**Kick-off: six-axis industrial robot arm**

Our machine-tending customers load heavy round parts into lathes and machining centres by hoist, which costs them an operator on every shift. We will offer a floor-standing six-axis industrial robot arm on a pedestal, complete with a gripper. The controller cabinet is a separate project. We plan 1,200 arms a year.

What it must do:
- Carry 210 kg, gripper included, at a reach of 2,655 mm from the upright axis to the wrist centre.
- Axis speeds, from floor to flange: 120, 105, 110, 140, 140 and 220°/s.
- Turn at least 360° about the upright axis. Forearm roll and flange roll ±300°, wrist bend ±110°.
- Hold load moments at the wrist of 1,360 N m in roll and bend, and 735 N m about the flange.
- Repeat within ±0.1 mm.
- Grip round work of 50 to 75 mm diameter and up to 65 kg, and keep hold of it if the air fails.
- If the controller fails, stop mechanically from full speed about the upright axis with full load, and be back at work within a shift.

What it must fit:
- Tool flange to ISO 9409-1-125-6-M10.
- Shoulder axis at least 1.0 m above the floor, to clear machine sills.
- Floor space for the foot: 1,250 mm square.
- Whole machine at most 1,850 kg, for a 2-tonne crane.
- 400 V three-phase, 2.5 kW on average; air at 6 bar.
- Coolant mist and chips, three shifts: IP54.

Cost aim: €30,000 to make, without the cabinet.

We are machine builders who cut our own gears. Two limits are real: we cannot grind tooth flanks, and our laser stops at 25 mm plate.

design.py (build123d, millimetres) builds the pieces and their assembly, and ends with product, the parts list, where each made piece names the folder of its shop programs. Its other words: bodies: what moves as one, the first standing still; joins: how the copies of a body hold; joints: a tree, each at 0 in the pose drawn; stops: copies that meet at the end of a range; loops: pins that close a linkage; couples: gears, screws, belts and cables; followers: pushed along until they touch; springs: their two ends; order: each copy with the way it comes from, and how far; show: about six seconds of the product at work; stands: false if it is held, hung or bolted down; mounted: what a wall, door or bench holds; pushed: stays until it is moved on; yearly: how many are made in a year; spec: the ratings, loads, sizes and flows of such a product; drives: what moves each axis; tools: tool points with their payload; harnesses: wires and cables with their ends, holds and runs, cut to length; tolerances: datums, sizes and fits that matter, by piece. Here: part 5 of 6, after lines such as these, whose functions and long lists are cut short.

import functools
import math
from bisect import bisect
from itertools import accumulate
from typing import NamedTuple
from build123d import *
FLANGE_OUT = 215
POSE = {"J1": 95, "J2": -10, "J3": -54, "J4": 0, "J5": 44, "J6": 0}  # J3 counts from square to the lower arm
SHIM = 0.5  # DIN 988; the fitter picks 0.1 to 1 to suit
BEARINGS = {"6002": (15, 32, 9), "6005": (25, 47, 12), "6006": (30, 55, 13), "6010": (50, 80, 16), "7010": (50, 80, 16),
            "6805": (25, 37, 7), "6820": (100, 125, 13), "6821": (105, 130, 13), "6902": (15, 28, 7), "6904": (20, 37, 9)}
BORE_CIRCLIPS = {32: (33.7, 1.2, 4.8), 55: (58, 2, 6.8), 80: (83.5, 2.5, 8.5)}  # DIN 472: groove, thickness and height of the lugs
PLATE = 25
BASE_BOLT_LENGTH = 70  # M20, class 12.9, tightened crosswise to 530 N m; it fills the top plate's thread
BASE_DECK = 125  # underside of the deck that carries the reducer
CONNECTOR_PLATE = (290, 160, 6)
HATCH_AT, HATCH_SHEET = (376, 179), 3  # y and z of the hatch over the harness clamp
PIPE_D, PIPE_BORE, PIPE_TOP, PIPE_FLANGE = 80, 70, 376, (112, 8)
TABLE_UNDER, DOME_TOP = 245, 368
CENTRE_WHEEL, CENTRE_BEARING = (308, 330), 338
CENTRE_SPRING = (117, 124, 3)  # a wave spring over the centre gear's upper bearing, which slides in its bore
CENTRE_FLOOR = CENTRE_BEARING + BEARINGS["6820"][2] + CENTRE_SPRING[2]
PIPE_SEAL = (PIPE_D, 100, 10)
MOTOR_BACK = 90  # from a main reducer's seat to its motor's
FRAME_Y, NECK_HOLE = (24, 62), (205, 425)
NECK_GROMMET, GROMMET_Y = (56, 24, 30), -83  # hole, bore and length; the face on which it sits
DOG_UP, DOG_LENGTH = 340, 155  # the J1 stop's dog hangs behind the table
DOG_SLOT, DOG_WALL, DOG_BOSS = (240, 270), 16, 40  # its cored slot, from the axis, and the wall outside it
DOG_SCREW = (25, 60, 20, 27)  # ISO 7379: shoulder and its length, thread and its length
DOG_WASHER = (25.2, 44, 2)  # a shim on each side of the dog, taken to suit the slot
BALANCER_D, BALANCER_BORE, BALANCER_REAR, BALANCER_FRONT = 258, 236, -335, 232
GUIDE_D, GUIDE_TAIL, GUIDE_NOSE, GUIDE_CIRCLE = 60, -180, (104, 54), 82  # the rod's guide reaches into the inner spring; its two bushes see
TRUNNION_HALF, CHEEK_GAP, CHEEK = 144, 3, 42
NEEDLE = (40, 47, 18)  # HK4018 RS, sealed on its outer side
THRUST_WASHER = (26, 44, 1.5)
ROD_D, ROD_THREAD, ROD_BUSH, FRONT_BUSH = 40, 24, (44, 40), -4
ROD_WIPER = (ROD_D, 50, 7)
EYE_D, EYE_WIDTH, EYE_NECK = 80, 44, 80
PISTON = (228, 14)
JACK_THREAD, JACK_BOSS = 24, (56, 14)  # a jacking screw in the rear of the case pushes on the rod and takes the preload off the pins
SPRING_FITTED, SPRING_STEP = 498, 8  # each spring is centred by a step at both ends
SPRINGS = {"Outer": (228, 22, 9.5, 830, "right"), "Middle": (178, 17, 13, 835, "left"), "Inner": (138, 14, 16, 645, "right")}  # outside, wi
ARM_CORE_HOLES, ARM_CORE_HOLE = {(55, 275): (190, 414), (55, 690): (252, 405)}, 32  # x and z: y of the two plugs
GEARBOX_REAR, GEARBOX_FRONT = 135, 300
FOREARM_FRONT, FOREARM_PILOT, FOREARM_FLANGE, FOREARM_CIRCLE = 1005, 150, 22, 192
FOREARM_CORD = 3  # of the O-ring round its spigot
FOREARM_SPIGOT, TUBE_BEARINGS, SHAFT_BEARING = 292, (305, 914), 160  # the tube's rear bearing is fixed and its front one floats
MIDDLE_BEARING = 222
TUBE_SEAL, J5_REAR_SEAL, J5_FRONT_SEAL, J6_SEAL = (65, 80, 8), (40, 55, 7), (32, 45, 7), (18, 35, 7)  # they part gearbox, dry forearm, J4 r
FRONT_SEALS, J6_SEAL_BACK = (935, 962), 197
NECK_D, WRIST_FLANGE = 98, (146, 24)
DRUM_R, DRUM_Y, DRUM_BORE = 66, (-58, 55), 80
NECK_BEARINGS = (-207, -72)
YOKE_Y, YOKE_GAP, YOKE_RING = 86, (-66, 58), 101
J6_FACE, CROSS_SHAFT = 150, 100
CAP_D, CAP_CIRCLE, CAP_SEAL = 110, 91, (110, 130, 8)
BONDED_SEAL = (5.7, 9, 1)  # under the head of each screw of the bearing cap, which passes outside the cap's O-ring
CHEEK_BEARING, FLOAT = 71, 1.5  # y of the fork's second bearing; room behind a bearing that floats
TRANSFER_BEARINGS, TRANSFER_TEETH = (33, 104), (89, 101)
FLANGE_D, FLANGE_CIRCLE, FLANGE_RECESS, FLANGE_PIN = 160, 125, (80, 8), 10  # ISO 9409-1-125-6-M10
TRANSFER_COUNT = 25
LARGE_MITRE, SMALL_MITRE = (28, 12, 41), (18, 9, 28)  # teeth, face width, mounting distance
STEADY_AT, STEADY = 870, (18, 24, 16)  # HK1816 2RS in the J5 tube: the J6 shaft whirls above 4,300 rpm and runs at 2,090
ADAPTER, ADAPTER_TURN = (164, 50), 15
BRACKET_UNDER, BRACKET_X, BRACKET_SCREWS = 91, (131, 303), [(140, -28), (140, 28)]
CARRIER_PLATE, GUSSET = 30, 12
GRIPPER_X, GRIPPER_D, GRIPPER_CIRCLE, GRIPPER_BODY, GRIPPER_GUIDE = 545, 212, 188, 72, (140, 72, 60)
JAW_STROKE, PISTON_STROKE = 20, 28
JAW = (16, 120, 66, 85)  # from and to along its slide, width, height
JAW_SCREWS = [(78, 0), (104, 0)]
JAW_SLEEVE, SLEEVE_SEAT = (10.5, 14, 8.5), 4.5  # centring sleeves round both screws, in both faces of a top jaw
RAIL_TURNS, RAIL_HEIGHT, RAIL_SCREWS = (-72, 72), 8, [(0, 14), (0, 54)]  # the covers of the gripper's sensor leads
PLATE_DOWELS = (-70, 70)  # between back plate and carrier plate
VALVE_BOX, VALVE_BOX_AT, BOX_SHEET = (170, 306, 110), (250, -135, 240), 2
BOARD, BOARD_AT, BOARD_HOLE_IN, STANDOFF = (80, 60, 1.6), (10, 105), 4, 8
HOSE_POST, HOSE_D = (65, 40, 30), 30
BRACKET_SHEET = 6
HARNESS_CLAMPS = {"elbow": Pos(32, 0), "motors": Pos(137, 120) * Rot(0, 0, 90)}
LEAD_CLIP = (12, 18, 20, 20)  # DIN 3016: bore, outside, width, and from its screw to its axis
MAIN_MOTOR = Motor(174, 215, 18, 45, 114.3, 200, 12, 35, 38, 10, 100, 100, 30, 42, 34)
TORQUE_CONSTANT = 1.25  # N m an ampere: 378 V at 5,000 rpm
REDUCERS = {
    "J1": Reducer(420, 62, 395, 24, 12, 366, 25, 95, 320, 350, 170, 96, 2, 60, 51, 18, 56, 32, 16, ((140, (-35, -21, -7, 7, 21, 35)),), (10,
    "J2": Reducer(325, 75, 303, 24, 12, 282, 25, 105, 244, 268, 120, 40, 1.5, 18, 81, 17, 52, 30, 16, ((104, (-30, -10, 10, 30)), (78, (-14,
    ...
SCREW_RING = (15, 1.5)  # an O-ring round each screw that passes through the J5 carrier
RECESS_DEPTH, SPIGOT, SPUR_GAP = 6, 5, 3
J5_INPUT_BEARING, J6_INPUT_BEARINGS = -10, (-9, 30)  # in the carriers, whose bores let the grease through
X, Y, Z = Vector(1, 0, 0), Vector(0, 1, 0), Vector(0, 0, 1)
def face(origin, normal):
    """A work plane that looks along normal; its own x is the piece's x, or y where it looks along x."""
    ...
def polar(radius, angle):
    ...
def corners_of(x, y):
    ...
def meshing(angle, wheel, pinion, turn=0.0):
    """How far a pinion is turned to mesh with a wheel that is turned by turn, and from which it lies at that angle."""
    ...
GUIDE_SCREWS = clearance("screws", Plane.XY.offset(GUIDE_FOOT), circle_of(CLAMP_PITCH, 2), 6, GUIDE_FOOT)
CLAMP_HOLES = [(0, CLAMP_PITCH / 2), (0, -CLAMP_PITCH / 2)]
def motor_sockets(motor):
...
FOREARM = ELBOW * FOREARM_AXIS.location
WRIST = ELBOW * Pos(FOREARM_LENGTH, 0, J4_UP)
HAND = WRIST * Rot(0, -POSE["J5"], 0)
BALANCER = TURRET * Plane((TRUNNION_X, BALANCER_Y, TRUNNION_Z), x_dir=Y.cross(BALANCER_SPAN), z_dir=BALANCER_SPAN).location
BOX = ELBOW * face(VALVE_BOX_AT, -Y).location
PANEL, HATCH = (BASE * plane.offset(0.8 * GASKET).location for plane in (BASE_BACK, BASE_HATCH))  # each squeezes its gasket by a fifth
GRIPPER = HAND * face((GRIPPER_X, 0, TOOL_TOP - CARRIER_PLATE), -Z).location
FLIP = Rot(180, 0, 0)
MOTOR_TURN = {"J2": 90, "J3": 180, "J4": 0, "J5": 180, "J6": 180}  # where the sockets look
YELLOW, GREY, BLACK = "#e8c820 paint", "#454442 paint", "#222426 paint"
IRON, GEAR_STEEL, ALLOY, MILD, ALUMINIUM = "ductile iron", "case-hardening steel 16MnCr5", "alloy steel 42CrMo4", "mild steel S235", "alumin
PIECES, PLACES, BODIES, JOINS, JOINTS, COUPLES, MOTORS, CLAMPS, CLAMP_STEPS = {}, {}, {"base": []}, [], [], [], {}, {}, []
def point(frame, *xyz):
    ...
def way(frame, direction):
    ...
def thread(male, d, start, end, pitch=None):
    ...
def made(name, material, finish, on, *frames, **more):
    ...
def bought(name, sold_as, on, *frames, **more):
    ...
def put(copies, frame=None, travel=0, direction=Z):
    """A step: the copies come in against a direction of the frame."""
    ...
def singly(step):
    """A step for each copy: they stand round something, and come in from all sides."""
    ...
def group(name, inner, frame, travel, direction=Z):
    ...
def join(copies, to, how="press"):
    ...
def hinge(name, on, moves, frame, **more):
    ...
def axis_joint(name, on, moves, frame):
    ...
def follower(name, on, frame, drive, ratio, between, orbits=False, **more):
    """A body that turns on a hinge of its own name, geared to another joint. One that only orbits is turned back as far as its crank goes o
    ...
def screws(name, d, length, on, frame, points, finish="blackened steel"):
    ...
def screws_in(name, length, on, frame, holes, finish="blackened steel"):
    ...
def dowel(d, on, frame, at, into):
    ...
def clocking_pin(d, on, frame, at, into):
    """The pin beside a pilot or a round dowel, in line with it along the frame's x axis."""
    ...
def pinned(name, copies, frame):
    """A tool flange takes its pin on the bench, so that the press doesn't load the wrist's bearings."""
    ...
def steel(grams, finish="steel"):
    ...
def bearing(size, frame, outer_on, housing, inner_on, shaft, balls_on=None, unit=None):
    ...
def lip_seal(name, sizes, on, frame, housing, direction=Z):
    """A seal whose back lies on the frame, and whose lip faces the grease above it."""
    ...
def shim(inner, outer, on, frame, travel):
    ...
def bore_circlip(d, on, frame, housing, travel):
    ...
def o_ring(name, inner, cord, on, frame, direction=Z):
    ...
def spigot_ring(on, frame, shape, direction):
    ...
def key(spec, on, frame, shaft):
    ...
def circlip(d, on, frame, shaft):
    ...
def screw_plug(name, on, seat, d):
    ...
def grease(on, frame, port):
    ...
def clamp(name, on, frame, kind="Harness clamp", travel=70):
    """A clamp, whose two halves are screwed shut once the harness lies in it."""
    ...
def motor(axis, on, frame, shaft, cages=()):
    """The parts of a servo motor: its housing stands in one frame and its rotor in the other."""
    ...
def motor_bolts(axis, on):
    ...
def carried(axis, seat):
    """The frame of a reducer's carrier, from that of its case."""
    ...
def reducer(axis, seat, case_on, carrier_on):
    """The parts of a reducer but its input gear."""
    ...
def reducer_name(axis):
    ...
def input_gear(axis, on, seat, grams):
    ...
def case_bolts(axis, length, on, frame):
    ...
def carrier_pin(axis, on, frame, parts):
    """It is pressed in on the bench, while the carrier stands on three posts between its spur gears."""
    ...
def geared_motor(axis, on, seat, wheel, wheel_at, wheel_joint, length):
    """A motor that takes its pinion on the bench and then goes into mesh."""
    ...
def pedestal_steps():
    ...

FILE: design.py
def swivel_steps():
    seat, deck = TURRET * J1_SEAT.location, BASE * Pos(0, 0, BASE_DECK)
    axis_joint("J1", "base", "turret", BASE * Pos(0, 0, TABLE_UNDER - J1.length / 2))
    base, turret = made("Base", "cast iron", GREY, "base", BASE), made("Turret", IRON, YELLOW, "turret", TURRET)
    parts = reducer("J1", seat, "turret", "base")
    centre = input_gear("J1", "J1 centre gear", seat, 6000)
    follower("J1 centre gear", "turret", seat, "J1", 1 + spur_ratio(J1), centre + parts[-1:], unit=True)
    upper = bearing("6820", TURRET * Pos(0, 0, CENTRE_BEARING), "turret", turret, "J1 centre gear", centre)
    spring = bought("Centre gear wave spring", "bearing preload wave spring {} x {}, free height 6, 400 N at {}".format(*CENTRE_SPRING), "turret", TURRET * Pos(0, 0, CENTRE_FLOOR) * FLIP, **steel(9))
    lower = bought("J1 reducer input bearing", reducer_name("J1"), "base", seat * Pos(0, 0, -J1.pilot_length), **steel(310))
    pipe, dog = made("Cable pipe", "steel C45", "blackened steel", "base", deck), TURRET * face((-sum(DOG_SLOT) / 2, 0, DOG_UP), -X).location
    bush = lambda frame: put(join(bought("Pipe bush", f"bell-mouth cable bush for a {PIPE_BORE} mm bore, PA6", "base", frame, material="PA6", finish="black plastic", grams=35), pipe), frame, 20)
    hinge("stop dog", "turret", "stop dog", dog, range=[-round(DOG_SWING, 1), round(DOG_SWING, 1)], holds_by="load")
    pressed = [put(parts + centre + lower), put(upper, seat, 30, -Z), carrier_pin("J1", "base", seat, parts)]  # a sleeve through the carrier's bore backs the centre gear as it takes its bearing
    upside_down = [put(turret), lip_seal("Pipe seal", PIPE_SEAL, "turret", TURRET * Pos(0, 0, CENTRE_FLOOR + PIPE_SEAL[2]) * FLIP, turret) | {"travel": 130},
                   put(made("Stop dog", MILD, "blackened steel", "stop dog", dog * Pos(0, 0, -PLATE / 2)), dog, 100, Y),
                   *singly(put(bought("Dog washer", "supporting washer 25 x {1} x {2}, spring steel".format(*DOG_WASHER), "turret", *[dog * side * Pos(0, 0, (DOG_SLOT[1] - DOG_SLOT[0]) / 2 - DOG_WASHER[2]) for side in (Location(), FLIP)], **steel(16)), dog, 100, Y)),
                   put(bought("Dog screw", "shoulder screw {} x {}, M{}, ISO 7379, 12.9".format(*DOG_SCREW), "turret", TURRET * DOG_SEAT.offset(-DOG_SCREW[1]).location, **steel(410, "blackened steel"),
                              threads=[thread(True, DOG_SCREW[2], (0, 0, 0), (0, 0, -DOG_SCREW[3]))]), dog, 150),
                   put(spring, seat, 120), *group("J1 reducer", pressed, seat, 130), case_bolts("J1", 80, "turret", seat),
                   put(base, seat, 130), screws_in("J1 carrier screw", 50, "base", BASE, J1_CARRIER_SCREWS),
                   *group("pipe", [put(pipe), spigot_ring("base", deck, CABLE_PIPE, Z) | {"travel": 250}], seat, 400),
                   screws_in("Pipe screw", 20, "base", deck, PIPE_HOLES), bush(deck * Pos(0, 0, -PIPE_FLANGE[1]) * FLIP)]
    bolts, post, neck = BASE * BASE_BOLT_HOLES.plane.location, BASE * POST_SEAT.location, TURRET * GROMMET_SEAT.location
    grommet = bought("Neck grommet", "slit strain-relief grommet for a {} mm hole and a {} mm bundle, NBR".format(*NECK_GROMMET), "turret", neck, material="rubber NBR", finish="black rubber", grams=70)
    CLAMPS["shoulder"] = {"by": grommet[0], "at": point(neck, 0, 0, 4 - NECK_GROMMET[2] / 2), "along": way(neck, Z)}
    return [*group("swivel", upside_down, BASE, 100),
            *singly(put(bought("Base washer", "ISO7089 M20", "base", *[bolts * Pos(*at) for at in BASE_BOLTS], finish="blackened steel"), BASE, 30)),
            *singly(screws("Base bolt", 20, BASE_BOLT_LENGTH, "base", bolts * Pos(0, 0, 3), BASE_BOLTS)),
            put(made("Stop post", MILD, GREY, "base", post), post, 30), screws_in("Stop post bolt", 55, "base", post, POST_BOLT_HOLES),
            bush(deck * Pos(0, 0, PIPE_LENGTH)) | {"path": [[0, 0, 120], [0, -400, 0]]}, grease("base", BASE, J1_DRAIN), *clamp("base", "base", BASE * BASE_CLAMP.location, travel=170),
            screws("Blanking screw", 10, 16, "turret", TURRET * MASTERING_THREADS.plane.location, MASTERING_THREADS.points),
            *geared_motor("J1", "turret", TURRET * J1_MOTOR_SEAT.location * FLIP, centre, carried("J1", seat), "J1 centre gear", 130),
            *[grease("turret", TURRET, port) for port in (J1_GREASE, J1_VENT, J2_GREASE)], put(grommet, neck, 28),
            *clamp("rail", "turret", TURRET * RAIL_CLAMP.location), *clamp("turret", "turret", TURRET * TURRET_CLAMP.location, travel=450)]


def main_drive_steps(axis, seat, case_on, length):
    """The reducer and the motor of J2 or J3, on their housing."""
    parts, rotor = reducer(axis, seat, case_on, "lower arm"), f"{axis} rotor"
    sun = input_gear(axis, rotor, seat, 400)
    follower(rotor, case_on, seat * Pos(0, 0, -MOTOR_BACK), axis, 1 + spur_ratio(REDUCERS[axis]), sun + parts[-1:], unit=True)
    return [*group(f"{axis} reducer", [put(parts + sun), carrier_pin(axis, "lower arm", seat, parts)], seat, 120), case_bolts(axis, length, case_on, seat),
            put(motor(axis, case_on, seat * Pos(0, 0, -MOTOR_BACK) * Rot(0, 0, MOTOR_TURN[axis]), carried(axis, seat) * Pos(0, 0, -MOTOR_BACK)), seat, 70, -Z), motor_bolts(axis, case_on),
            screws("Input gear screw", 8, 40, rotor, seat, [(0, 0, spur_faces(REDUCERS[axis])[1])]) | {"travel": 190}]


def buffers(on, link, seat):
    return [put(bought("Stop buffer", "urethane stop buffer 40 x 16 with M8 stud", on, frame, material="rubber", finish="black rubber", grams=45, threads=[thread(True, 8, (0, 0, 0), (0, 0, -14))]), frame, 20)
            for frame in (link * seat(end).location for end in (0, 1))]


def shoulder_steps():
    seat = TURRET * J2_SEAT.location
    axis_joint("J2", "turret", "lower arm", seat * Pos(0, 0, J2.length / 2))
    mouths = [ARM * face((x, y, z), Y * side).location for (x, z), ends in ARM_CORE_HOLES.items() for y, side in zip(ends, (-1, 1))]
    plugs = [put(join(bought("Core plug", f"push-in plug for a {ARM_CORE_HOLE} mm hole, EPDM", "lower arm", frame, material="rubber", finish="black rubber", grams=4), ["Lower arm-1"]), frame, 20) for frame in mouths]
    return [*main_drive_steps("J2", seat, "turret", 90), *buffers("turret", TURRET, buffer_seat), put(made("Lower arm", IRON, YELLOW, "lower arm", ARM), ARM, 80, Y),
            screws_in("J2 carrier screw", 60, "lower arm", ARM, ARM_SCREWS[0]), *[grease("lower arm", ARM, port) for port in ARM_DRAINS], *plugs, *buffers("lower arm", ARM, elbow_buffer_seat),
            *clamp("arm low", "lower arm", ARM * ARM_CLAMPS[0].location, "Arm clamp"), *clamp("arm high", "lower arm", ARM * ARM_CLAMPS[1].location, "Arm clamp")]


def balancer_steps():
    hinge("balancer swing", "turret", "balancer", BALANCER * Rot(-90, 0, 0))
    hinge("balancer stroke", "balancer", "balancer rod", BALANCER * Pos(0, 0, BALANCER_FRONT + FRONT_BUSH + ROD_BUSH[1] / 2), type="slide", range=[-6, 210])
    mouth, piston = BALANCER * Pos(0, 0, BALANCER_FRONT), BALANCER * Pos(0, 0, SPRING_SEAT - SPRING_LENGTH)
    pin = BALANCER * Plane((0, 0, BALANCER_SPAN.length), x_dir=Z, z_dir=Y).location
    case, cap = made("Balancer case", IRON, YELLOW, "balancer", BALANCER), made("Balancer cap", IRON, YELLOW, "balancer", mouth)
    rod = made("Balancer rod", ALLOY, "chrome", "balancer rod", piston, threads=[thread(True, ROD_THREAD, (0, 0, z0), (0, 0, z1)) for z0, z1 in ((-ROD_TAIL, -PISTON[1]), (ROD_LENGTH + 30, ROD_LENGTH + 6))])
    eye = made("Rod eye", ALLOY, "blackened steel", "balancer rod", pin, threads=[thread(False, ROD_THREAD, (-EYE_NECK, 0, 0), (32 - EYE_NECK, 0, 0))])  # set with thread lock
    needle = lambda on, frame, into: put(join(bought("Needle bearing", "drawn cup needle bearing HK4018 RS, sealed on one side, 40 x 47 x 18", on, frame, **steel(54)), into), frame, 60)
    floors = [BALANCER * face((0, side * (TRUNNION_HALF - NEEDLE[2] - THRUST_WASHER[2]), 0), Y * side).location for side in (-1, 1)]
    washer = lambda frame: put(bought("Thrust washer", "plain thrust washer {} x {} x {}, steel-backed bronze with grease grooves".format(*THRUST_WASHER), "balancer", frame, **steel(11, "bronze")), frame, 30)
    guide = made("Rod guide", IRON, YELLOW, "balancer", mouth)
    bush = lambda z, side: put(join(bought("Rod bush", "wrapped bronze bush {} x {} x {} with grease grooves, ISO 3547".format(ROD_D, *ROD_BUSH), "balancer", mouth * Pos(0, 0, z),
                                           material="phosphor bronze", finish="bronze", grams=90), guide), mouth, 65, side)
    wiper = bought("Rod wiper", "rod wiper {} x {} x {}, metal-cased, NBR".format(*ROD_WIPER), "balancer", mouth * Pos(0, 0, WIPER_SEAT), material="rubber NBR", finish="black rubber", grams=14)
    bench = [put(case), *[step for floor in floors for step in (washer(floor), needle("balancer", floor * Pos(0, 0, THRUST_WASHER[2]), case))],
             *group("piston", [put(rod), put(made("Balancer piston", IRON, "blackened steel", "balancer rod", piston), piston, 70, -Z),
                               put(bought("Piston nut", "hexagon nut M24, self-locking", "balancer rod", piston * Pos(0, 0, -PISTON[1] - 21.5), **steel(110), threads=[thread(False, ROD_THREAD, (0, 0, 0), (0, 0, 21.5))]), piston, 40, -Z)], BALANCER, 560),
             put([made(f"{which} balancer spring", "spring steel", "blackened steel", "balancer", piston * Pos(0, 0, k * SPRING_STEP))[0] for k, which in enumerate(SPRINGS)], BALANCER, 620),
             put(cap, BALANCER, 130), screws_in("Balancer cap screw", 35, "balancer", mouth, BALANCER_CAP_HOLES),  # a press holds the cap down
             *group("rod guide", [put(guide), bush(GUIDE_TAIL, -Z), bush(FRONT_BUSH, Z), put(join(wiper, guide), mouth, 15), grease("balancer", mouth, ROD_GREASE)], mouth, 310),
             screws_in("Rod guide screw", 40, "balancer", mouth, ROD_GUIDE_HOLES),
             put(eye, BALANCER, 40), *[needle("balancer rod", side * Pos(0, 0, EYE_WIDTH / 2 - NEEDLE[2]), eye) for side in (pin, pin * FLIP)],
             screw_plug("Jack plug", "balancer", BALANCER * JACK_PORT.plane.location, JACK_THREAD)]
    pivots = [("Trunnion pin", "turret", TURRET * seat.location, 70) for seat in TRUNNION_SEATS] + [("Clevis pin", "lower arm", ARM * CLEVIS_SEAT.location, 120)]
    return [*group("balancer", bench, BALANCER, 750, -Z),
            *[step for name, on, frame, travel in pivots for step in (put(made(name, GEAR_STEEL, "blackened steel", on, frame), frame, travel), screws_in("Pivot screw", 25, on, frame, PIVOT_HOLES), grease(on, frame, PIVOT_GREASE))]]


def elbow_steps():
    seat = ELBOW * J3_SEAT.location
    axis_joint("J3", "lower arm", "forearm", seat * Pos(0, 0, J3.length / 2) * FLIP)
    bench = [put(made("Elbow housing", IRON, YELLOW, "forearm", ELBOW)), *main_drive_steps("J3", seat, "forearm", 70),
             *[grease("forearm", ELBOW, port) for port in (J3_GREASE, GEARBOX_GREASE, GEARBOX_DRAIN)]]
    return [*group("elbow", bench, ARM, 40, -Y), screws_in("J3 carrier screw", 50, "lower arm", ARM, ARM_SCREWS[1])]


def harness_bracket_steps():
    pad, top = ELBOW * ELBOW_PAD.location, ELBOW * ELBOW_PAD.offset(BRACKET_SHEET).location
    seat = ELBOW * ELBOW_RING_THREADS.plane.location * Pos(*ELBOW_RING_THREADS.points[-1])
    clip = bought("Lead clip", "rubber-lined P clip DIN 3016, 12 x 20", "forearm", seat, **steel(14, "zinc steel"))
    CLAMPS["clip"] = {"by": clip[0], "at": point(seat, 0, -LEAD_CLIP[3], LEAD_CLIP[1] / 2 + 0.5), "along": way(seat, X)}
    CLAMP_STEPS.append(screws("Clip screw", 8, 12, "forearm", seat, [(0, 0, 2)]))
    return [put(clip, seat, 20), put(made("Harness bracket", MILD, YELLOW, "forearm", pad), pad, 20), screws("Harness bracket screw", 8, 20, "forearm", top, CLAMP_HOLES),
            *clamp("elbow", "forearm", top * HARNESS_CLAMPS["elbow"], "Arm clamp"), *clamp("motors", "forearm", top * HARNESS_CLAMPS["motors"], "Lead clamp")]


SHAFT_TURN = {"J4": 0, "J5": 180 / LARGE_MITRE[0], "J6": -POSE["J5"]}  # so that all teeth mesh


def forearm_steps():
    seat = FOREARM * J4_SEAT.location
    axis_joint("J4", "forearm", "wrist", seat * Pos(0, 0, J4.length / 2))
    at4, at5, at6 = (FOREARM * Rot(0, 0, turn) for turn in SHAFT_TURN.values())
    forearm, parts = made("Forearm", IRON, YELLOW, "forearm", FOREARM), reducer("J4", seat, "forearm", "wrist")
    sun = input_gear("J4", "J4 tube", seat, 330)
    follower("J4 tube", "forearm", FOREARM * Pos(0, 0, TUBE_BEARINGS[0]), "J4", 1 + spur_ratio(J4), sun + parts[-1:], unit=True)
    tube4, tube5, shaft6 = made("J4 drive tube", ALLOY, "steel", "J4 tube", at4), made("J5 drive tube", ALLOY, "steel", "J5 tube", at5), made("J6 drive shaft", ALLOY, "steel", "J6 shaft", at6)
    join(sun, tube4)
    gear4, gear5, gear6 = (join(made(f"{on[:2]} drive gear", GEAR_STEEL, "steel", on, frame), shaft) for on, frame, shaft in (("J4 tube", at4, tube4), ("J5 tube", at5, tube5), ("J6 shaft", at6, shaft6)))
    rear, front = (bearing("6010", FOREARM * Pos(0, 0, z), "forearm", forearm, "J4 tube", tube4) for z in TUBE_BEARINGS)
    ahead, behind = lambda z: FOREARM * Pos(0, 0, z), lambda z: FOREARM * Pos(0, 0, z) * FLIP
    unit = [put(parts + sun), lip_seal("J5 front seal", J5_FRONT_SEAL, "J4 tube", ahead(FRONT_SEALS[1]), sun, -Z),
            lip_seal("J5 front seal", J5_FRONT_SEAL, "wrist", behind(FOREARM_FRONT + J4.length - RECESS_DEPTH), parts), carrier_pin("J4", "wrist", seat, parts)]
    steady = bought("Steady bearing", "drawn cup needle bearing HK1816 2RS, sealed, 18 x 24 x 16", "J5 tube", ahead(STEADY_AT), **steel(18))
    middle = [put(tube5), put(join(steady, tube5), FOREARM, 230), put(bearing("6006", ahead(MIDDLE_BEARING), "J4 tube", gear4, "J5 tube", tube5), FOREARM, 40, -Z),
              key(J5_TUBE_KEY, "J5 tube", at5, tube5)]
    bench = [put(forearm), put(rear, FOREARM, 40, -Z), bore_circlip(80, "forearm", behind(TUBE_BEARINGS[0]), forearm, 20),
             lip_seal("Tube seal", TUBE_SEAL, "forearm", behind(TUBE_BEARINGS[0] - BORE_CIRCLIPS[80][1]), forearm),
             put(tube4, FOREARM, 800), put(front, FOREARM, 100), *[key(spec, "J4 tube", at4, tube4) for spec in J4_TUBE_KEYS],
             lip_seal("Tube seal", TUBE_SEAL, "forearm", ahead(FRONT_SEALS[0]), forearm) | {"travel": 80},
             *group("J4 reducer", unit, seat, 90), case_bolts("J4", 40, "forearm", seat), put(gear4, FOREARM, 90, -Z),
             *group("middle tube", middle, FOREARM, 900, -Z), bore_circlip(55, "J4 tube", behind(MIDDLE_BEARING), gear4, 30),
             lip_seal("J5 rear seal", J5_REAR_SEAL, "J4 tube", behind(MIDDLE_BEARING - BORE_CIRCLIPS[55][1]), gear4),
             put(gear5, FOREARM, 40, -Z), lip_seal("J6 seal", J6_SEAL, "J5 tube", behind(J6_SEAL_BACK), gear5),
             put(shaft6, FOREARM, 960), key(J6_SHAFT_KEY, "J6 shaft", at6, shaft6), put(gear6, FOREARM, 50, -Z),
             put(bearing("6002", ahead(SHAFT_BEARING), "forearm", ["Elbow housing-1"], "J6 shaft", shaft6), FOREARM, 20, -Z), *[grease("forearm", FOREARM, port) for port in (J4_GREASE, J4_DRAIN)]]
    motors = [step for axis, *stage in (("J4", gear4, at4, "J4 tube", 80), ("J5", gear5, at5, "J5 tube", 50), ("J6", gear6, at6, "J6 shaft", 30))
              for step in geared_motor(axis, "forearm", FOREARM * Pos(*WRIST_MOTOR_AT[axis], GEARBOX_REAR) * Rot(0, 0, MOTOR_TURN[axis]), *stage)]
    return [clocking_pin(10, "forearm", ELBOW * GEARBOX_FACE.location, FOREARM_DOWEL[0], ["Elbow housing-1"]),
            o_ring("Forearm O ring", FOREARM_PILOT, FOREARM_CORD, "forearm", ELBOW * GEARBOX_STEP.offset(FOREARM_CORD / 2).location), *group("forearm", bench, FOREARM, 170),
            *singly(screws_in("Forearm screw", 40, "forearm", FOREARM, FOREARM_HOLES)), *motors]


def mitre_frame(frame, back, toward, turn):
    """A mitre gear's place: its back looks along back, and its first gap is turned from the side that lies toward its mate."""
    return frame * Plane((0, 0, 0), x_dir=toward, z_dir=-back).location * Rot(0, 0, turn)

def wrist_steps():
    seat5, seat6 = HAND * Plane((0, DRUM_Y[0] - J5.length, 0), x_dir=-X, z_dir=Y).location, HAND * J6_SEAT.location
    axis_joint("J5", "wrist", "hand", seat5 * Pos(0, 0, J5.length / 2) * FLIP)
    axis_joint("J6", "hand", "tool", seat6 * Pos(0, 0, J6.length / 2))
    neck, left, cross = WRIST * Plane.YZ.location, WRIST * face((0, 0, 0), Y).location, HAND * Pos(CROSS_SHAFT, 0, 0)
    cheek, cover_at = HAND * face((0, 0, 0), Y).location, HAND * YOKE_LEFT.location
    wrist, yoke = made("Wrist housing", IRON, YELLOW, "wrist", WRIST), made("Tilt housing", IRON, YELLOW, "hand", HAND)
    parts5, parts6 = reducer("J5", seat5, "hand", "wrist"), reducer("J6", seat6, "hand", "tool")
    sun5, sun6 = input_gear("J5", "J5 input", seat5, 400), input_gear("J6", "J6 input", seat6, 240)
    half_pitch = 180 / SMALL_MITRE[0]
    at5, at6 = neck * Rot(0, 0, SHAFT_TURN["J5"]), neck * Rot(0, 0, SHAFT_TURN["J6"])
    wheel_at, last_at = mitre_frame(WRIST, -Y, -X, 0), mitre_frame(cross, X, Y, 0)
    axis_at, cross_at = mitre_frame(HAND, Y, -X, half_pitch), mitre_frame(cross, Y, -X, half_pitch)
    idler_at = cheek * Pos(*TRANSFER_AXES[1]) * Rot(0, 0, meshing(180, TRANSFER_COUNT, TRANSFER_COUNT, 180 - half_pitch))
    pinion = made("J5 mitre pinion", GEAR_STEEL, "steel", "J5 tube", at5, threads=[thread(True, 50, (0, 0, -220), (0, 0, -206), 1.5)])
    wheel = made("J5 mitre gear", GEAR_STEEL, "steel", "J5 input", wheel_at)
    mitres = [made("J6 mitre gear", GEAR_STEEL, "steel", on, frame) for on, frame in (("J6 shaft", at6), ("J6 transfer", axis_at), ("J6 cross shaft", cross_at), ("J6 input", last_at))]
    transfer, cross_shaft = (made("J6 transfer gear", GEAR_STEEL, "steel", on, frame) for on, frame in (("J6 transfer", axis_at), ("J6 cross shaft", cross_at)))
    idler, stub = made("J6 idler gear", GEAR_STEEL, "steel", "J6 idler", idler_at), made("J6 neck shaft", ALLOY, "steel", "J6 shaft", at6)
    follower("J5 input", "wrist", wheel_at * Pos(0, 0, -47), "J5 crank 3", -J5.spur_teeth / J5.input_teeth, sun5 + parts5[-1:], unit=True)
    follower("J5 tube", "wrist", at5 * Pos(0, 0, NECK_BEARINGS[1]), "J5 input", -1, pinion + wheel)
    follower("J6 input", "tool", last_at * Pos(0, 0, -60), "J6 crank 3", J6.spur_teeth / J6.input_teeth, sun6 + parts6[-1:], unit=True)
    follower("J6 cross shaft", "hand", cross_at * Pos(0, 0, -38), "J6 input", -1 - 1 / spur_ratio(J6), mitres[2] + mitres[3])
    follower("J6 idler", "hand", idler_at * Pos(0, 0, 94), "J6 cross shaft", 1, idler + cross_shaft)
    follower("J6 transfer", "hand", axis_at * Pos(0, 0, -108), "J6 idler", 1, transfer + idler)
    follower("J6 shaft with J5", "wrist", at6 * Pos(0, 0, -33), "J5", -1, mitres[0] + mitres[1])
    follower("J6 shaft", "J6 shaft with J5", at6 * Pos(0, 0, -33), "J6 transfer", -1, mitres[0] + mitres[1])
    keyed = lambda on, frame, shaft, mitre=SMALL_MITRE: key(mitre_key(mitre), on, frame, shaft)
    clipped = lambda gear, on, frame, shaft, mitre=SMALL_MITRE: [put(join(gear, shaft), frame, 15), circlip(mitre_key(mitre).shaft, on, frame * Pos(0, 0, mitre_front(mitre)), shaft)]
    spacer = lambda on, frame: put(made("Mitre spacer", "steel C45", "steel", on, frame * FLIP), frame, 20)
    cap, cover = made("Bearing cap", "steel C45", "blackened steel", "wrist", left), made("Gear cover", "aluminium A356", YELLOW, "hand", cover_at)
    pin = join(made("Idler pin", ALLOY, "steel", "hand", cheek * Pos(*TRANSFER_AXES[1])), cover)
    neck_bearing = lambda z: put(bearing("7010", neck * Pos(0, 0, z), "wrist", wrist, "J5 tube", pinion), neck, 180, -Z)
    stub_bearing = lambda size: bearing(size, neck * Pos(0, 0, STUB_BEARINGS[size]), "J5 tube", pinion, "J6 shaft", stub, "J6 shaft with J5")
    cartridge = [put(pinion), shim(63, 80, "wrist", neck * Pos(0, 0, NECK_SHOULDER + SHIM) * FLIP, 180), neck_bearing(NECK_BEARINGS[1]),
                 put(made("Inner spacer", "steel C45", "steel", "J5 tube", neck) + made("Outer spacer", "steel C45", "steel", "wrist", neck), neck, 180, -Z), neck_bearing(NECK_BEARINGS[0]),
                 put(bought("Bearing nut", "bearing lock nut KM10, M50x1.5, self-locking", "J5 tube", neck * Pos(0, 0, NECK_BEARINGS[0] - 11), **steel(140), threads=[thread(False, 50, (0, 0, 0), (0, 0, 11), 1.5)]), neck, 20, -Z),
                 put(stub_bearing("6902"), neck, 90, -Z), put(stub, neck, 220, -Z), put(stub_bearing("6002"), neck, 30), keyed("J6 shaft", at6, stub), *clipped(mitres[0], "J6 shaft", at6, stub),
                 put(bought("Shaft spring", "compression spring 2 x 14, free length 20, ends ground, 150 N at 14.4", "J6 shaft", FOREARM * Pos(0, 0, J6_SHAFT_END), **steel(5)), neck, 70, -Z)]
    set_bearing = lambda frame, on, housing, shaft_on, shaft: [
        shim(22, 32, on, frame * Pos(0, 0, TRANSFER_BEARINGS[0] - SHIM), 60), put(bearing("6002", frame * Pos(0, 0, TRANSFER_BEARINGS[0]), on, housing, shaft_on, shaft), frame, 60),
        shim(22, 32, on, frame * Pos(0, 0, TRANSFER_CLIP - SHIM), 60), bore_circlip(32, on, frame * Pos(0, 0, TRANSFER_CLIP), housing, 60)]
    cap_steps = [put(cap), spigot_ring("wrist", left, BEARING_CAP, -Z), *set_bearing(left, "wrist", cap, "J6 transfer", transfer), put(transfer, left, 80),
                 spacer("J6 transfer", axis_at), keyed("J6 transfer", axis_at, transfer), *clipped(mitres[1], "J6 transfer", axis_at, transfer)]
    cap_seats = left * CAP_HOLES.plane.location
    cap_seals = bought("Bonded seal", "bonded seal M5, {} x {} x {}, steel with an NBR lip".format(*BONDED_SEAL), "wrist", *[cap_seats * Pos(*at) for at in CAP_SCREWS], **steel(0.3))
    inside5 = bearing("6805", seat5 * Pos(0, 0, J5_INPUT_BEARING), "wrist", parts5, "J5 input", sun5, unit=reducer_name("J5"))
    screw_rings = [o_ring("Carrier O ring", *SCREW_RING, "wrist", carried("J5", seat5) * Pos(*at, J5.length - 0.3 * SCREW_RING[1])) for at in carrier_holes(J5)]
    inside6 = [copy for z in J6_INPUT_BEARINGS for copy in bearing("6904", seat6 * Pos(0, 0, z), "tool", parts6, "J6 input", sun6, unit=reducer_name("J6"))]
    cover_steps = [put(cover), put(pin, cheek, 40, -Z), screws_in("Idler screw with thread lock", 12, "hand", cover_at, IDLER_HOLE),
                   *[put(bearing("6002", cheek * Pos(*at, TRANSFER_BEARINGS[1]), "hand", cover, on, shaft), cheek, 40, -Z) for at, on, shaft in zip(TRANSFER_AXES[::2], ("J6 transfer", "J6 cross shaft"), (transfer, cross_shaft))],
                   *group("idler", [put(idler), put(bearing("6002", cheek * Pos(*TRANSFER_AXES[1], TRANSFER_TEETH[0]), "J6 idler", idler, "hand", pin), cheek, 20, -Z)], cheek, 30, -Z),
                   circlip(15, "hand", cheek * Pos(*TRANSFER_AXES[1], TRANSFER_TEETH[0]) * FLIP, pin)]
    round_at, diamond_at = GEAR_COVER_DOWELS
    by_way_of = lambda step, *moves: {"put": step["put"], "path": [[step["travel"] * v for v in step["from"]], *[way(HAND, move) for move in moves]]}
    bench = [put(wrist), shim(37, 47, "wrist", left * Pos(0, 0, -LARGE_MITRE[2] - BEARINGS["6005"][2] - SHIM), 120),
             put(bearing("6005", left * Pos(0, 0, -LARGE_MITRE[2] - BEARINGS["6005"][2]), "wrist", wrist, "J5 input", sun5), left, 120), put(yoke, HAND, 200, X),
             *group("J5 reducer", [put(parts5 + sun5 + inside5), *screw_rings, carrier_pin("J5", "wrist", seat5, parts5)], seat5, 80, -Z),
             screws("J5 carrier screw", 12, 70, "wrist", carried("J5", seat5) * FLIP, carrier_holes(J5)), screws_in("J5 case screw", 35, "hand", seat5, J5_CASE_SCREWS),
             put(made("Wrist cover", "aluminium A356", YELLOW, "hand", seat5), seat5, 70, -Z), screws_in("Wrist cover screw", 35, "hand", seat5, WRIST_COVER_HOLES, YELLOW),
             grease("hand", seat5, J5_DRAIN), *[grease("hand", HAND, port) for port in TILT_DRAINS],
             by_way_of(keyed("J5 input", wheel_at, sun5, LARGE_MITRE), Y * 140), *[step | {"travel": 140} for step in clipped(wheel, "J5 input", wheel_at, sun5, LARGE_MITRE)],
             *group("mitre cartridge", cartridge, neck, 230, -Z),
             put(made("Retaining sleeve", "steel C45", "steel", "wrist", neck), neck, 30, -Z), shim(63, 80, "wrist", neck * Pos(0, 0, SLEEVE_END) * FLIP, 15),
             bore_circlip(80, "wrist", neck * Pos(0, 0, SLEEVE_END - SHIM) * FLIP, wrist, 15),
             *group("bearing cap", cap_steps, left, 90), *singly(put(cap_seals, left, 25)), screws("Bearing cap screw", 5, 20, "wrist", cap_seats * Pos(0, 0, BONDED_SEAL[2]), CAP_SCREWS),
             lip_seal("Cap seal", CAP_SEAL, "hand", cheek * Pos(0, 0, YOKE_Y - 24), yoke),
             put(bearing("6821", cheek * Pos(0, 0, CHEEK_BEARING), "hand", yoke, "wrist", cap), cheek, 50),
             *set_bearing(cheek * Pos(CROSS_SHAFT, 0), "hand", yoke, "J6 cross shaft", cross_shaft), put(cross_shaft, cheek, 90),
             by_way_of(spacer("J6 cross shaft", cross_at), X * 90), by_way_of(keyed("J6 cross shaft", cross_at, cross_shaft), -Y * 20, X * 90),
             *[by_way_of(step, X * 90) for step in clipped(mitres[2], "J6 cross shaft", cross_at, cross_shaft)],
             dowel(6, "hand", cover_at, round_at, yoke), clocking_pin(6, "hand", cover_at * Plane(diamond_at, x_dir=Vector(diamond_at) - Vector(round_at), z_dir=Z).location, (0, 0), yoke),
             *group("gear cover", cover_steps, cheek, 40),
             screws_in("Gear cover screw", 35, "hand", cover_at, GEAR_COVER_HOLES), grease("hand", cover_at, WRIST_GREASE),
             *group("J6 reducer", [put(parts6 + sun6 + inside6), circlip(20, "J6 input", seat6 * Pos(0, 0, J6_INPUT_BEARINGS[1] + BEARINGS["6904"][2]), sun6) | {"travel": 15},
                                   keyed("J6 input", last_at, sun6), *clipped(mitres[3], "J6 input", last_at, sun6), carrier_pin("J6", "tool", seat6, parts6)], seat6, 50),
             case_bolts("J6", 50, "hand", seat6),
             *pinned("tool flange", made("Tool flange", "steel C45", "steel", "tool", seat6), HAND * Plane.YZ.offset(FLANGE_OUT).location), screws_in("Flange screw", 20, "tool", seat6, FLANGE_HOLES)]
    return [*group("wrist", bench, neck, 90), *singly(screws("J4 carrier screw", J4.out_screw, 40, "wrist", neck * Pos(0, 0, WRIST_BACK.origin.X + WRIST_FLANGE[1]), carrier_holes(J4)))]


def tool_steps():
    along = lambda x: HAND * Plane.YZ.offset(x).location
    sold_as = "three-jaw centric gripper: air cylinder 160 x 28 with wedge hooks, 6 bar, 20 mm a jaw, with position sensor, and pilot-operated check valves on its ports that keep the grip if a hose fails"
    unit = bought("Gripper body", sold_as, "tool", GRIPPER, material="aluminium", finish="#5c5347 paint", grams=7500,
                  threads=[*[thread(False, 10, (*at, 0), (*at, 20)) for at in GRIPPER_SCREWS],
                           *[thread(False, 4, (*polar(GRIPPER_D / 2, turn), z), (*polar(GRIPPER_D / 2 - 10, turn), z)) for turn in RAIL_TURNS for _, z in RAIL_SCREWS]])
    unit += bought("Gripper piston", sold_as, "gripper piston", GRIPPER, **steel(3500))
    rails = [step for turn in RAIL_TURNS for frame in [GRIPPER * Rot(0, 0, turn)] for step in (
        put(bought("Gripper sensor rail", "screw-on cover for the lead of the gripper's sensor, PA6", "tool", frame, material="PA6", finish="black plastic", grams=9), frame, 10, X),
        screws("Rail screw", 4, 16, "tool", frame * Plane.YZ.offset(GRIPPER_D / 2 + RAIL_HEIGHT).location, RAIL_SCREWS))]
    hinge("grip", "tool", "gripper piston", GRIPPER * Pos(0, 0, GRIPPER_PISTON[1]), type="slide", range=[0, PISTON_STROKE])
    jaws = []
    for k in range(3):
        on, frame = f"jaw {k + 1}", GRIPPER * Rot(0, 0, 120 * k)
        top, finger = frame * Pos(0, 0, GRIPPER_FACE + 2), frame * Pos(0, 0, GRIPPER_FACE + 2 + JAW[3])
        unit += bought("Gripper base jaw", sold_as, on, frame, **steel(1100, "blackened steel"), threads=[thread(False, 10, (*at, GRIPPER_FACE + 2 - SLEEVE_SEAT), (*at, GRIPPER_FACE - 18)) for at in JAW_SCREWS])
        hinge(on, "tool", on, frame * face((80, 0, GRIPPER_FACE - 30), X).location, type="slide", range=[0, JAW_STROKE])
        COUPLES.append({"follows": on, "drive": "grip", "ratio": JAW_STROKE / PISTON_STROKE, "between": [unit[-1], unit[1]]})
        sleeves = lambda seat: put(bought("Centring sleeve", "centring sleeve {1} h6 x {0} x {2}, hardened and ground".format(*JAW_SLEEVE), on, *[seat * Pos(*at, -SLEEVE_SEAT) for at in JAW_SCREWS], **steel(4.5)), frame, 20)
        jaws += [sleeves(top), put(made("Top jaw", "aluminium 6063-T6", "#5c5347 anodised", on, top), frame, 20),
                 sleeves(finger), put(made("Finger", ALLOY, "blackened steel", on, finger), frame, 20), screws_in("Jaw screw", 120, on, finger, FINGER_HOLES)]
    flange, adapter = along(FLANGE_OUT), along(FLANGE_OUT + ADAPTER[1]) * Rot(0, 0, ADAPTER_TURN)
    back, bracket = along(TOOL_BACK), HAND * Pos(0, 0, BRACKET_UNDER + HOSE_BRACKET.sheet)
    swivel = lambda part, on, **more: bought(f"Feed through {part}", "rotary feed-through ISO 9409-1-125, 2 air ways 10 bar, 4 slip rings 60 V 1 A", on, flange, material="aluminium", finish="#2a2c2e anodised", **more)
    feed_through = swivel("rotor", "tool", grams=2300, threads=[thread(False, 10, (*at, ADAPTER[1]), (*at, ADAPTER[1] - 20)) for at in SWIVEL_THREADS.points]) + swivel("ring", "hand", grams=750)
    adapters = [*pinned("feed-through", feed_through, adapter), screws_in("Adapter screw", 30, "tool", flange, ADAPTER_HOLES),
                *pinned("tool adapter", made("Tool adapter", ALUMINIUM, "#2a2c2e anodised", "tool", adapter), back * Rot(0, 0, ADAPTER_TURN / 2)), screws_in("Adapter screw", 30, "tool", adapter, ADAPTER_HOLES)]
    pins = lambda frame, points, into: [dowel(FLANGE_PIN, "tool", frame, points[0], [into]), clocking_pin(FLANGE_PIN, "tool", frame, points[1], [into])]
    gussets = [step for side in (-1, 1) for step in (
        put(made("Tool gusset", ALUMINIUM, "aluminium", "tool", HAND * face((0, side * (TOOL_HALF + GUSSET / 2) + GUSSET / 2, 0), -Y).location), HAND, 30, Y * side),
        screws("Gusset screw", 8, 30, "tool", HAND * face((0, side * (TOOL_HALF + GUSSET), CARRIER_MIDDLE), Y * side).location, [(x, 0) for x, _ in GUSSET_SCREWS]))]
    frame_steps = [put(made("Tool back plate", ALUMINIUM, "aluminium", "tool", back)), *pins(along(TOOL_FRONT), [(y, CARRIER_MIDDLE) for y in PLATE_DOWELS], "Tool back plate-1"),
                   put(made("Tool carrier plate", ALUMINIUM, "aluminium", "tool", HAND), back, 20), *pins(GRIPPER, GRIPPER_DOWELS, "Tool carrier plate-1"),
                   screws_in("Tool plate screw", 45, "tool", back, BACK_PLATE_HOLES[1]), *gussets, screws_in("Gusset back screw", 40, "tool", back, BACK_PLATE_HOLES[2])]
    return [*adapters, *group("tool frame", frame_steps, back, 20), screws_in("Tool plate screw", 45, "tool", back, BACK_PLATE_HOLES[0]),
            put(unit, GRIPPER, 150), screws_in("Gripper screw", 35, "tool", HAND, GRIPPER_HOLES), *rails, *jaws,
            put(made("Hose bracket", MILD, BLACK, "hand", HAND * Pos(BRACKET_MIDDLE, 0, BRACKET_UNDER)), HAND, 60), screws("Bracket screw", 6, 16, "hand", bracket, BRACKET_SCREWS),
            *clamp("tool", "hand", bracket * BRACKET_CLAMP, "Hose clamp")]


def gland(name, sold_as, size, on, frame, wall, finish="nickel"):
    """A gland from outside, and its lock nut from inside."""
    nut = frame * Pos(0, 0, -wall) * FLIP
    return [put(bought(name, sold_as, on, frame, material="brass", finish=finish, grams=2 * size, threads=[thread(True, size, (0, 0, 0), (0, 0, -wall - 7), 1.5)]), frame, 20),
            put(bought(f"Lock nut M{size}", f"hex lock nut M{size}x1.5", on, nut, material="brass", finish="nickel", grams=round(size * size / 80, 1), threads=[thread(False, size, (0, 0, 0), (0, 0, 4), 1.5)]), nut, 12)]


BOX_FRONTS = [BOX * face((VALVE_BOX[0] / 2, *at), X).location for at in BOX_GLANDS]
BOX_REAR = BOX * face((-VALVE_BOX[0] / 2, -HOSE_GLAND[0], HOSE_GLAND[1]), -X).location
VALVE, BOARD_SEAT = BOX * Pos(*VALVE_AT, BOX_SHEET), BOX * Pos(*BOARD_AT, STANDOFF)


def electric_steps():
    box = made("Valve box", "steel DC01", "#33322e paint", "forearm", BOX)
    outside = PANEL * Pos(0, 0, CONNECTOR_PLATE[2])
    battery = outside * Pos(*BATTERY_AT)
    posts = [step for pad in FOREARM_TOPS[::2] for frame, top in [(FOREARM * pad.location, FOREARM * pad.offset(HOSE_POST[2]).location)] for step in (
        put(made("Hose post", ALUMINIUM, "#2a2c2e anodised", "forearm", frame), frame, 20), screws_in("Post screw", 30, "forearm", frame, POST_HOLES),
        put(bought("Hose guide", "dress-pack guide ring 58 mm, with foot", "forearm", top, material="PA6", finish="black plastic", grams=85), top, 20), screws_in("Guide screw", 20, "forearm", top, GUIDE_SCREWS))]
    panel = [put(made("Connector plate", MILD, GREY, "base", PANEL)),
             put(bought("Base socket", "heavy-duty bulkhead socket, size 16B, IP65, with crimp inserts: 12 poles 690 V 40 A, 24 poles 500 V 16 A and two leading earth contacts for power, 72 poles for signals", "base", *[outside * Pos(*at) for at in SOCKETS], material="aluminium", finish="grey paint", grams=180), outside, 30),
             put(bought("Battery box", "panel battery holder 4 x D, 6 V, with a 0.5 A resettable fuse", "base", battery, material="PP", finish="black plastic", grams=130, threads=[thread(False, 4, (x, 0, 5), (x, 0, -9)) for x in (-33, 33)]), outside, 80),
             screws("Panel screw", 4, 10, "base", outside * Pos(0, 0, 5), CONNECTOR_THREADS[0].points, "zinc steel"),
             *gland("Air inlet", "push-in bulkhead union 6 mm, M16x1.5", 16, "base", outside * Pos(*AIR_INLET), CONNECTOR_PLATE[2]),
             *[screws("Earth screw", 6, 8, "base", PANEL * Pos(*at) * FLIP, [(0, 0)], "zinc steel") for at in (EARTH_AT, SCREENS_AT)]]  # on a masked spot; the lug and its toothed washer take up 2 mm of its length
    clinch = lambda d, frame, points: put(join(bought(f"Clinch nut M{d}", f"CLINCH M{d}", "forearm", *[frame * Pos(*at) * FLIP for at in points]), box), frame, 5, -Z)
    chassis = [put(box), clinch(3, BOX * Pos(*VALVE_AT), VALVE_SCREWS), *[clinch(4, BOX * Rot(0, 0, side) * Plane.YZ.offset(VALVE_BOX[1] / 2 - BOX_SHEET).location, LID_SCREWS) for side in (90, 270)]]
    gasket = lambda plane: put(made("Base gasket", "rubber", "black rubber", "base", BASE * plane.location), BASE * plane.location, 20)
    return [*posts, *group("chassis", chassis, BOX, 30), screws("Box screw", 6, 12, "forearm", BOX * Pos(0, 0, BOX_SHEET), BOX_SCREWS),
            put(join(bought("Board standoff", f"STANDOFF M3x{STANDOFF}", "forearm", *[BOX * Pos(*at) for at in STANDOFFS]), box), BOX, 120),
            put(made("Terminal board", "FR4", "green", "forearm", BOARD_SEAT), BOX, 120), screws("Board screw", 3, 6, "forearm", BOARD_SEAT * Pos(0, 0, BOARD[2]), BOARD_HOLES, "zinc steel"),
            put(bought("Gripper valve", "pneumatic solenoid valve 5/2, push-in ports, 24 V DC 2 W, two coils", "forearm", VALVE, material="aluminium", finish="aluminium", grams=210), BOX, 120),
            screws("Valve screw", 3, 25, "forearm", VALVE * Pos(0, 0, 20), VALVE_SCREWS, "zinc steel"),
            *gland("Cable gland", "gland M20x1.5 with an insert for one cable and one hose", 20, "forearm", BOX_FRONTS[0], BOX_SHEET),
            *[step for frame in BOX_FRONTS[1:] for step in gland("Vent plug", "sintered vent plug M20x1.5, for the valve's exhaust", 20, "forearm", frame, BOX_SHEET)],
            *gland("Conduit fitting", "conduit fitting M40x1.5 for conduit 23", 40, "forearm", BOX_REAR, BOX_SHEET, "black plastic"),
            screws("Earth screw", 6, 8, "base", BASE * BASE_EARTH.location, [(0, 0)], "zinc steel") | {"travel": 60}, gasket(BASE_BACK),
            *group("connector panel", panel, outside, 80), screws("Cover screw", 6, 16, "base", outside, PLATE_SCREWS), *CLAMP_STEPS,
            gasket(BASE_HATCH), put(made("Base hatch", MILD, GREY, "base", HATCH), HATCH, 20), screws("Cover screw", 6, 16, "base", HATCH * Pos(0, 0, HATCH_SHEET), PLATE_SCREWS),
            put(bought("Backup cell", "alkaline cell D, LR20, 1.5 V", "base", *[battery * Pos(*at, -56.5) for at in corners_of(18, 18)], **steel(140, "#20407a paint")), outside, 80),
            put(bought("Battery cover", "cover of the panel battery holder, with its contacts", "base", battery * Pos(0, 0, 5), material="PP", finish="black plastic", grams=35), outside, 20),
            screws("Battery cover screw", 4, 16, "base", battery * Pos(0, 0, 10), [(-33, 0), (33, 0)], "zinc steel"),
            put(join(bought("Box seal", "clip-on edge seal for 2 mm sheet, with a 6 mm sponge bulb, EPDM, 520 long", "forearm", BOX, BOX * Rot(0, 0, 180), material="rubber EPDM", finish="black rubber", grams=22), box, "clamp"), BOX, 130),
            put(made("Valve box lid", "stainless steel 304", "#ece6d6 paint", "forearm", BOX * Pos(0, 0, LID_TOP) * FLIP), BOX, 130),
            *[screws("Lid screw", 4, 8, "forearm", BOX * Rot(0, 0, side) * Plane.YZ.offset(BOX_LID.size[1] / 2).location, LID_SCREWS, "zinc steel") for side in (90, 270)]]


ORDER = [*pedestal_steps(), *swivel_steps(), *shoulder_steps(), *balancer_steps(), *elbow_steps(), *forearm_steps(), *harness_bracket_steps(), *wrist_steps(), *tool_steps(), *electric_steps()]


# ================================================================ harnesses
# The controller stands in a cabinet of its own; its two connecting cables end at the base's sockets.
#   400 V from the six servo amplifiers: 24 A (50 for a second) to J1, J2 and J3 on 40 A contacts, 9.6 A (20) to J4, J5 and J6 on 16 A contacts
#   90 V, 0.4 A from the brake relay to each brake, through the motor's power plug; the stop circuit drops the amplifiers' contactors and this relay
#   5 V, 0.2 A from the axis card to each encoder, and 6 V from the four backup cells; these two pairs and its two data pairs run in one screened cable
#   24 V, 0.5 A from the I/O card to the terminal board, with two outputs for the valve and the input for the jaw sensor, in a screened cable
#   air at 6 bar from the cell's filter, regulator and non-return valve to the base's inlet and the valve, and on through the tool hose and the rotary feed-through to the gripper
# Each screen's drain has a contact of its own in the signal socket, and is earthed to the connector plate.
# The motors' cores cross the joints loose in the sleeve. From the last clamp on each motor's six have a round PUR jacket, on which its plug's gland seals and grips.
# The harness is laid untwisted with J1 at 0. It stands upright for 630 mm, from the base's floor to the rail, and J1 twists that 295 degrees a metre; its 6 mm cables and hose bear 300 and more.
# It comes wired to the connector plate, is drawn in through the base, and its clamps are then closed, the base's through the hatch.
POWER_CORES, BRAKE_CORES = [("U", "red"), ("V", "white"), ("W", "black"), ("PE", "green-yellow")], [("BRAKE+", "orange"), ("BRAKE-", "blue")]
ENCODER_CORES = [("5V", "red 0.25 mm2", 0.2), ("0V", "black 0.25 mm2", 0.2), ("BATTERY+", "pink", 0.01), ("BATTERY-", "grey", 0.01),
                 ("SD+", "white", 0.01), ("SD-", "brown", 0.01), ("REQ+", "green", 0.01), ("REQ-", "yellow", 0.01)]
TOOL_CORES = [("+24V", "brown"), ("0V", "blue"), ("OPEN", "white"), ("CLOSE", "grey"), ("GRIPPED", "black")]
TOOL_PIN, DRAIN_PIN = 49, 55  # the first of each in the signal socket
TOOL_PLUGS, SWIVEL = {"open": "fitting", "sensor": "M8 3", "close": "fitting"}, HAND * Plane.YZ.offset(FLANGE_OUT).location
MOTOR_LEADS = {"J1": ("shoulder", 260, 365), "J2": ("shoulder", 225, 315), "J3": ("elbow jackets", 195, 315), "J4": ("motors", 425, 300), "J5": ("motors", 420, 280), "J6": ("motors", 295, 260)}  # from, power, encoder
PLUG_EXITS = {"J1": (Z, -Y), "J2": (Z, Y), "J3": (Z, Y), "J4": (Y, -Z), "J5": (-Y, Y), "J6": (-Z, Y)}  # of the angled power and encoder plugs, in each motor's frame


def end(on, by, frame, at, out, **more):
    return {"on": on, "by": by, "at": point(frame, *at), "out": way(frame, out), **more}


def hold(frame, at, along, **more):
    return {"at": point(frame, *at), "along": way(frame, along), **more}


def led(frame, *points):
    return [point(frame, *at) for at in points]

def arm_harness():
    ends = {name: end("Connector plate-1", f"heavy-duty {pins}", PANEL, (*SOCKETS[k], CONNECTOR_PLATE[2] - 15), -Z, drawn=f"Base socket-{k + 1}", amps=amps, mm2=size)
            for k, (name, pins, amps, size) in enumerate([("power", 38, 40, 6), ("signal", 72, 10, 2.5)])}
    ends |= {"battery": end("Battery box-1", "solder", PANEL, (*BATTERY_AT, CONNECTOR_PLATE[2] - 60), -Z, row=way(PANEL, X), pitch=10),
             "backup": hold(PANEL, (20, 0, -105), -X, by="splice", body="base", row=way(PANEL, Y), pitch=8),
             "earth": end("Earth screw-1", "ring M6", PANEL, (*EARTH_AT, 0), Y, row=way(PANEL, -Z)),
             "screens": end("Earth screw-2", "ring M6", PANEL, (*SCREENS_AT, 0), Y, row=way(PANEL, -Z)),
             "box earth": end("Box screw-3", "ring M6", BOX, (*BOX_SCREWS[2], BOX_SHEET), -Y, row=way(BOX, Z)),
             "neck jackets": hold(TURRET, (NECK_HOLE[0], 0, NECK_HOLE[1]), -Y, by="strip", body="turret"),
             "elbow jackets": hold(ELBOW, (-216, 70, 0), -Y, by="strip", body="forearm"),
             "tool jacket": hold(BOX_FRONTS[0], (0, 0, -30), -Z, by="strip", body="forearm"),
             "base earth": end("Earth screw-3", "ring M6", BASE * BASE_EARTH.location, (0, 0, 0), X, row=way(BASE, Z)),
             "air": end("Air inlet-1", "fitting", PANEL, (*AIR_INLET, -7), -Z),
             "valve": end("Gripper valve-1", "fitting", VALVE, VALVE_PORTS["P"], Z), "board": {"board": "Terminal board-1", "ref": "J1"}}
    wires = [["PE", f"power.{pin}", f"{lug}.1", "6 mm2 flex green-yellow"] for pin, lug in ((37, "earth"), (38, "base earth"))]
    cables = [{"kind": "PU hose 6x4", "d": 6, "from": "air", "to": "valve"},
              {"kind": "5x0.25 screened robot cable 600 V", "d": 6, "from": "signal", "to": "tool jacket",
               "cores": [*[[net, str(TOOL_PIN + n), str(n + 1), colour, 0.25] for n, (net, colour) in enumerate(TOOL_CORES)], ["PE", str(DRAIN_PIN - 1), "6", "drain", 0]]}]
    wires += [[net, f"tool jacket.{n + 1}", f"board.{n + 1}", f"0.25 mm2 flex {colour}", 0.25] for n, (net, colour) in enumerate(TOOL_CORES)]
    wires += [["PE", "tool jacket.6", "box earth.1", "0.5 mm2 flex green-yellow"], ["PE", "backup.3", "screens.1", "1.5 mm2 flex green-yellow"]]
    wires += [["PE", "backup.3", f"signal.{pin}", "AWG24 green-yellow"] for pin in range(DRAIN_PIN - 1, DRAIN_PIN + len(MOTORS))]
    for k, (axis, unit) in enumerate(MOTORS.items()):
        frame, (power, signal), amps = unit["frame"], motor_sockets(unit["spec"]), unit["spec"].torque / TORQUE_CONSTANT
        size, across = (6, 12) if unit["spec"] is MAIN_MOTOR else (1.5, 8)
        jackets, first = ("neck jackets", 6 * k + 1) if axis < "J3" else ("elbow jackets", 6 * k - 11)
        ends[f"{axis} power"] = end(unit["housing"], "M23 6", frame, power, X, exit=way(frame, PLUG_EXITS[axis][0]), keyed="by label and length of lead", amps=30, mm2=6)
        ends[f"{axis} encoder"] = end(unit["cap"], "M12 12", frame, signal, X, exit=way(frame, PLUG_EXITS[axis][1]), keyed="by label and length of lead")
        cores = [(net if net == "PE" else f"{axis} {net}", 4 * k + n + 1, size, colour, amps * (net != "PE")) for n, (net, colour) in enumerate(POWER_CORES)]
        cores += [(f"{axis} {net}", 2 * k + n + 25, 0.5, colour, 0.4) for n, (net, colour) in enumerate(BRAKE_CORES)]
        wires += [[net, f"power.{pin}", f"{jackets}.{first + n}", f"{area} mm2 PTFE flex 600 V {colour}", load] for n, (net, pin, area, colour, load) in enumerate(cores)]
        cables += [{"kind": f"4x{size} robot cable 600 V, with a brake pair", "d": across, "from": jackets, "to": f"{axis} power",
                    "cores": [[net, str(first + n), str(n + 1), f"{colour} {area} mm2", load] for n, (net, _, area, colour, load) in enumerate(cores)]},
                   {"kind": "8x0.14 screened robot cable 600 V, twisted pairs", "d": 6, "from": "signal", "to": f"{axis} encoder",
                    "cores": [*[[net if "BATTERY" in net else f"{axis} {net}", str(8 * k + n + 1), str(n + 1), colour, load] for n, (net, colour, load) in enumerate(ENCODER_CORES)],
                              ["PE", str(DRAIN_PIN + k), "9", "drain", 0]]}]
    holds = {**{name: CLAMPS[name] for name in ("base", "rail", "turret", "shoulder", "arm low", "arm high", "elbow", "motors", "clip")},
             "gland": hold(BOX_FRONTS[0], (0, 0, 6), -Z, by="Cable gland-1")}
    sleeved = lambda *via: {"via": list(via), "cover": "sleeve"}
    runs = [["power", 135, "base"], ["signal", 130, "base"], ["air", 145, "base"], ["battery", 95, "backup"], ["backup", 125, "signal"], ["screens", 160, "backup"], ["earth", 130, "power"], ["base earth", 150, "power"],
            sleeved("base", 1030, *led(BASE, (-40, 230, 55), (-15, 110, 30), (0, 25, 60), (0, 0, 160), (0, 0, 400)), *led(TURRET, (2, 40, 520), (5, 90, 620)), "rail"),
            sleeved("rail", 590, *led(TURRET, (25, 96, 765), (65, 95, 780), (110, 93, 745), (120, 93, 685), (80, 95, 580), (50, 100, 510), (38, 130, 452)), "turret"),
            sleeved("turret", 495, *led(TURRET, (60, 255, 420), (125, 270, 385), (190, 210, 380), (205, 120, 420)), "neck jackets"), sleeved("neck jackets", 72, "shoulder"),
            sleeved("turret", 900, *led(TURRET, (45, 330, 440), (110, 450, 480), (230, 480, 580), (305, 460, 730)), "arm low"),
            sleeved("arm low", 430, *led(ARM, (-70, 440, 480)), "arm high"),
            sleeved("arm high", 835, *led(ARM, (-150, 300, 820), (-260, 250, 1000), (-270, 230, 1200), (-180, 210, 1275)), "elbow"),
            sleeved("elbow", 35, "elbow jackets"), sleeved("elbow jackets", 160, "motors"),
            *[[start, length, f"{axis} {plug}"] for axis, (start, *lengths) in MOTOR_LEADS.items() for plug, length in zip(("power", "encoder"), lengths)],
            sleeved("elbow jackets", 385, *led(ELBOW, (-195, 25, -60), (-110, 45, -120)), "clip"),
            sleeved("clip", 800, *led(ELBOW, (130, 45, -120), (220, -40, -85), (310, -100, -75), (400, -110, -125), (475, -130, -50), (450, -155, 100)), "gland"),
            ["gland", 36, "tool jacket"], ["tool jacket", 200, *led(BOX, (35, -100, 55), (15, -60, 100)), "valve"], ["tool jacket", 90, "box earth"],
            sleeved("tool jacket", 270, *led(BOX, (45, -85, 40), (55, -20, 70), (35, 60, 70)), "board")]
    for pole, net, colour in ((1, "BATTERY+", "red"), (2, "BATTERY-", "black")):  # spliced in the base, so that the encoders keep their count with the controller unplugged
        wires += [[net, f"backup.{pole}", pin, f"AWG24 {colour}", 0.01] for pin in (f"battery.{pole}", *[f"signal.{8 * k + 2 + pole}" for k in range(len(MOTORS))])]
    return {"name": "Arm harness", "after": "@connector panel", "ends": ends, "holds": holds, "runs": runs, "wires": wires, "cables": cables}
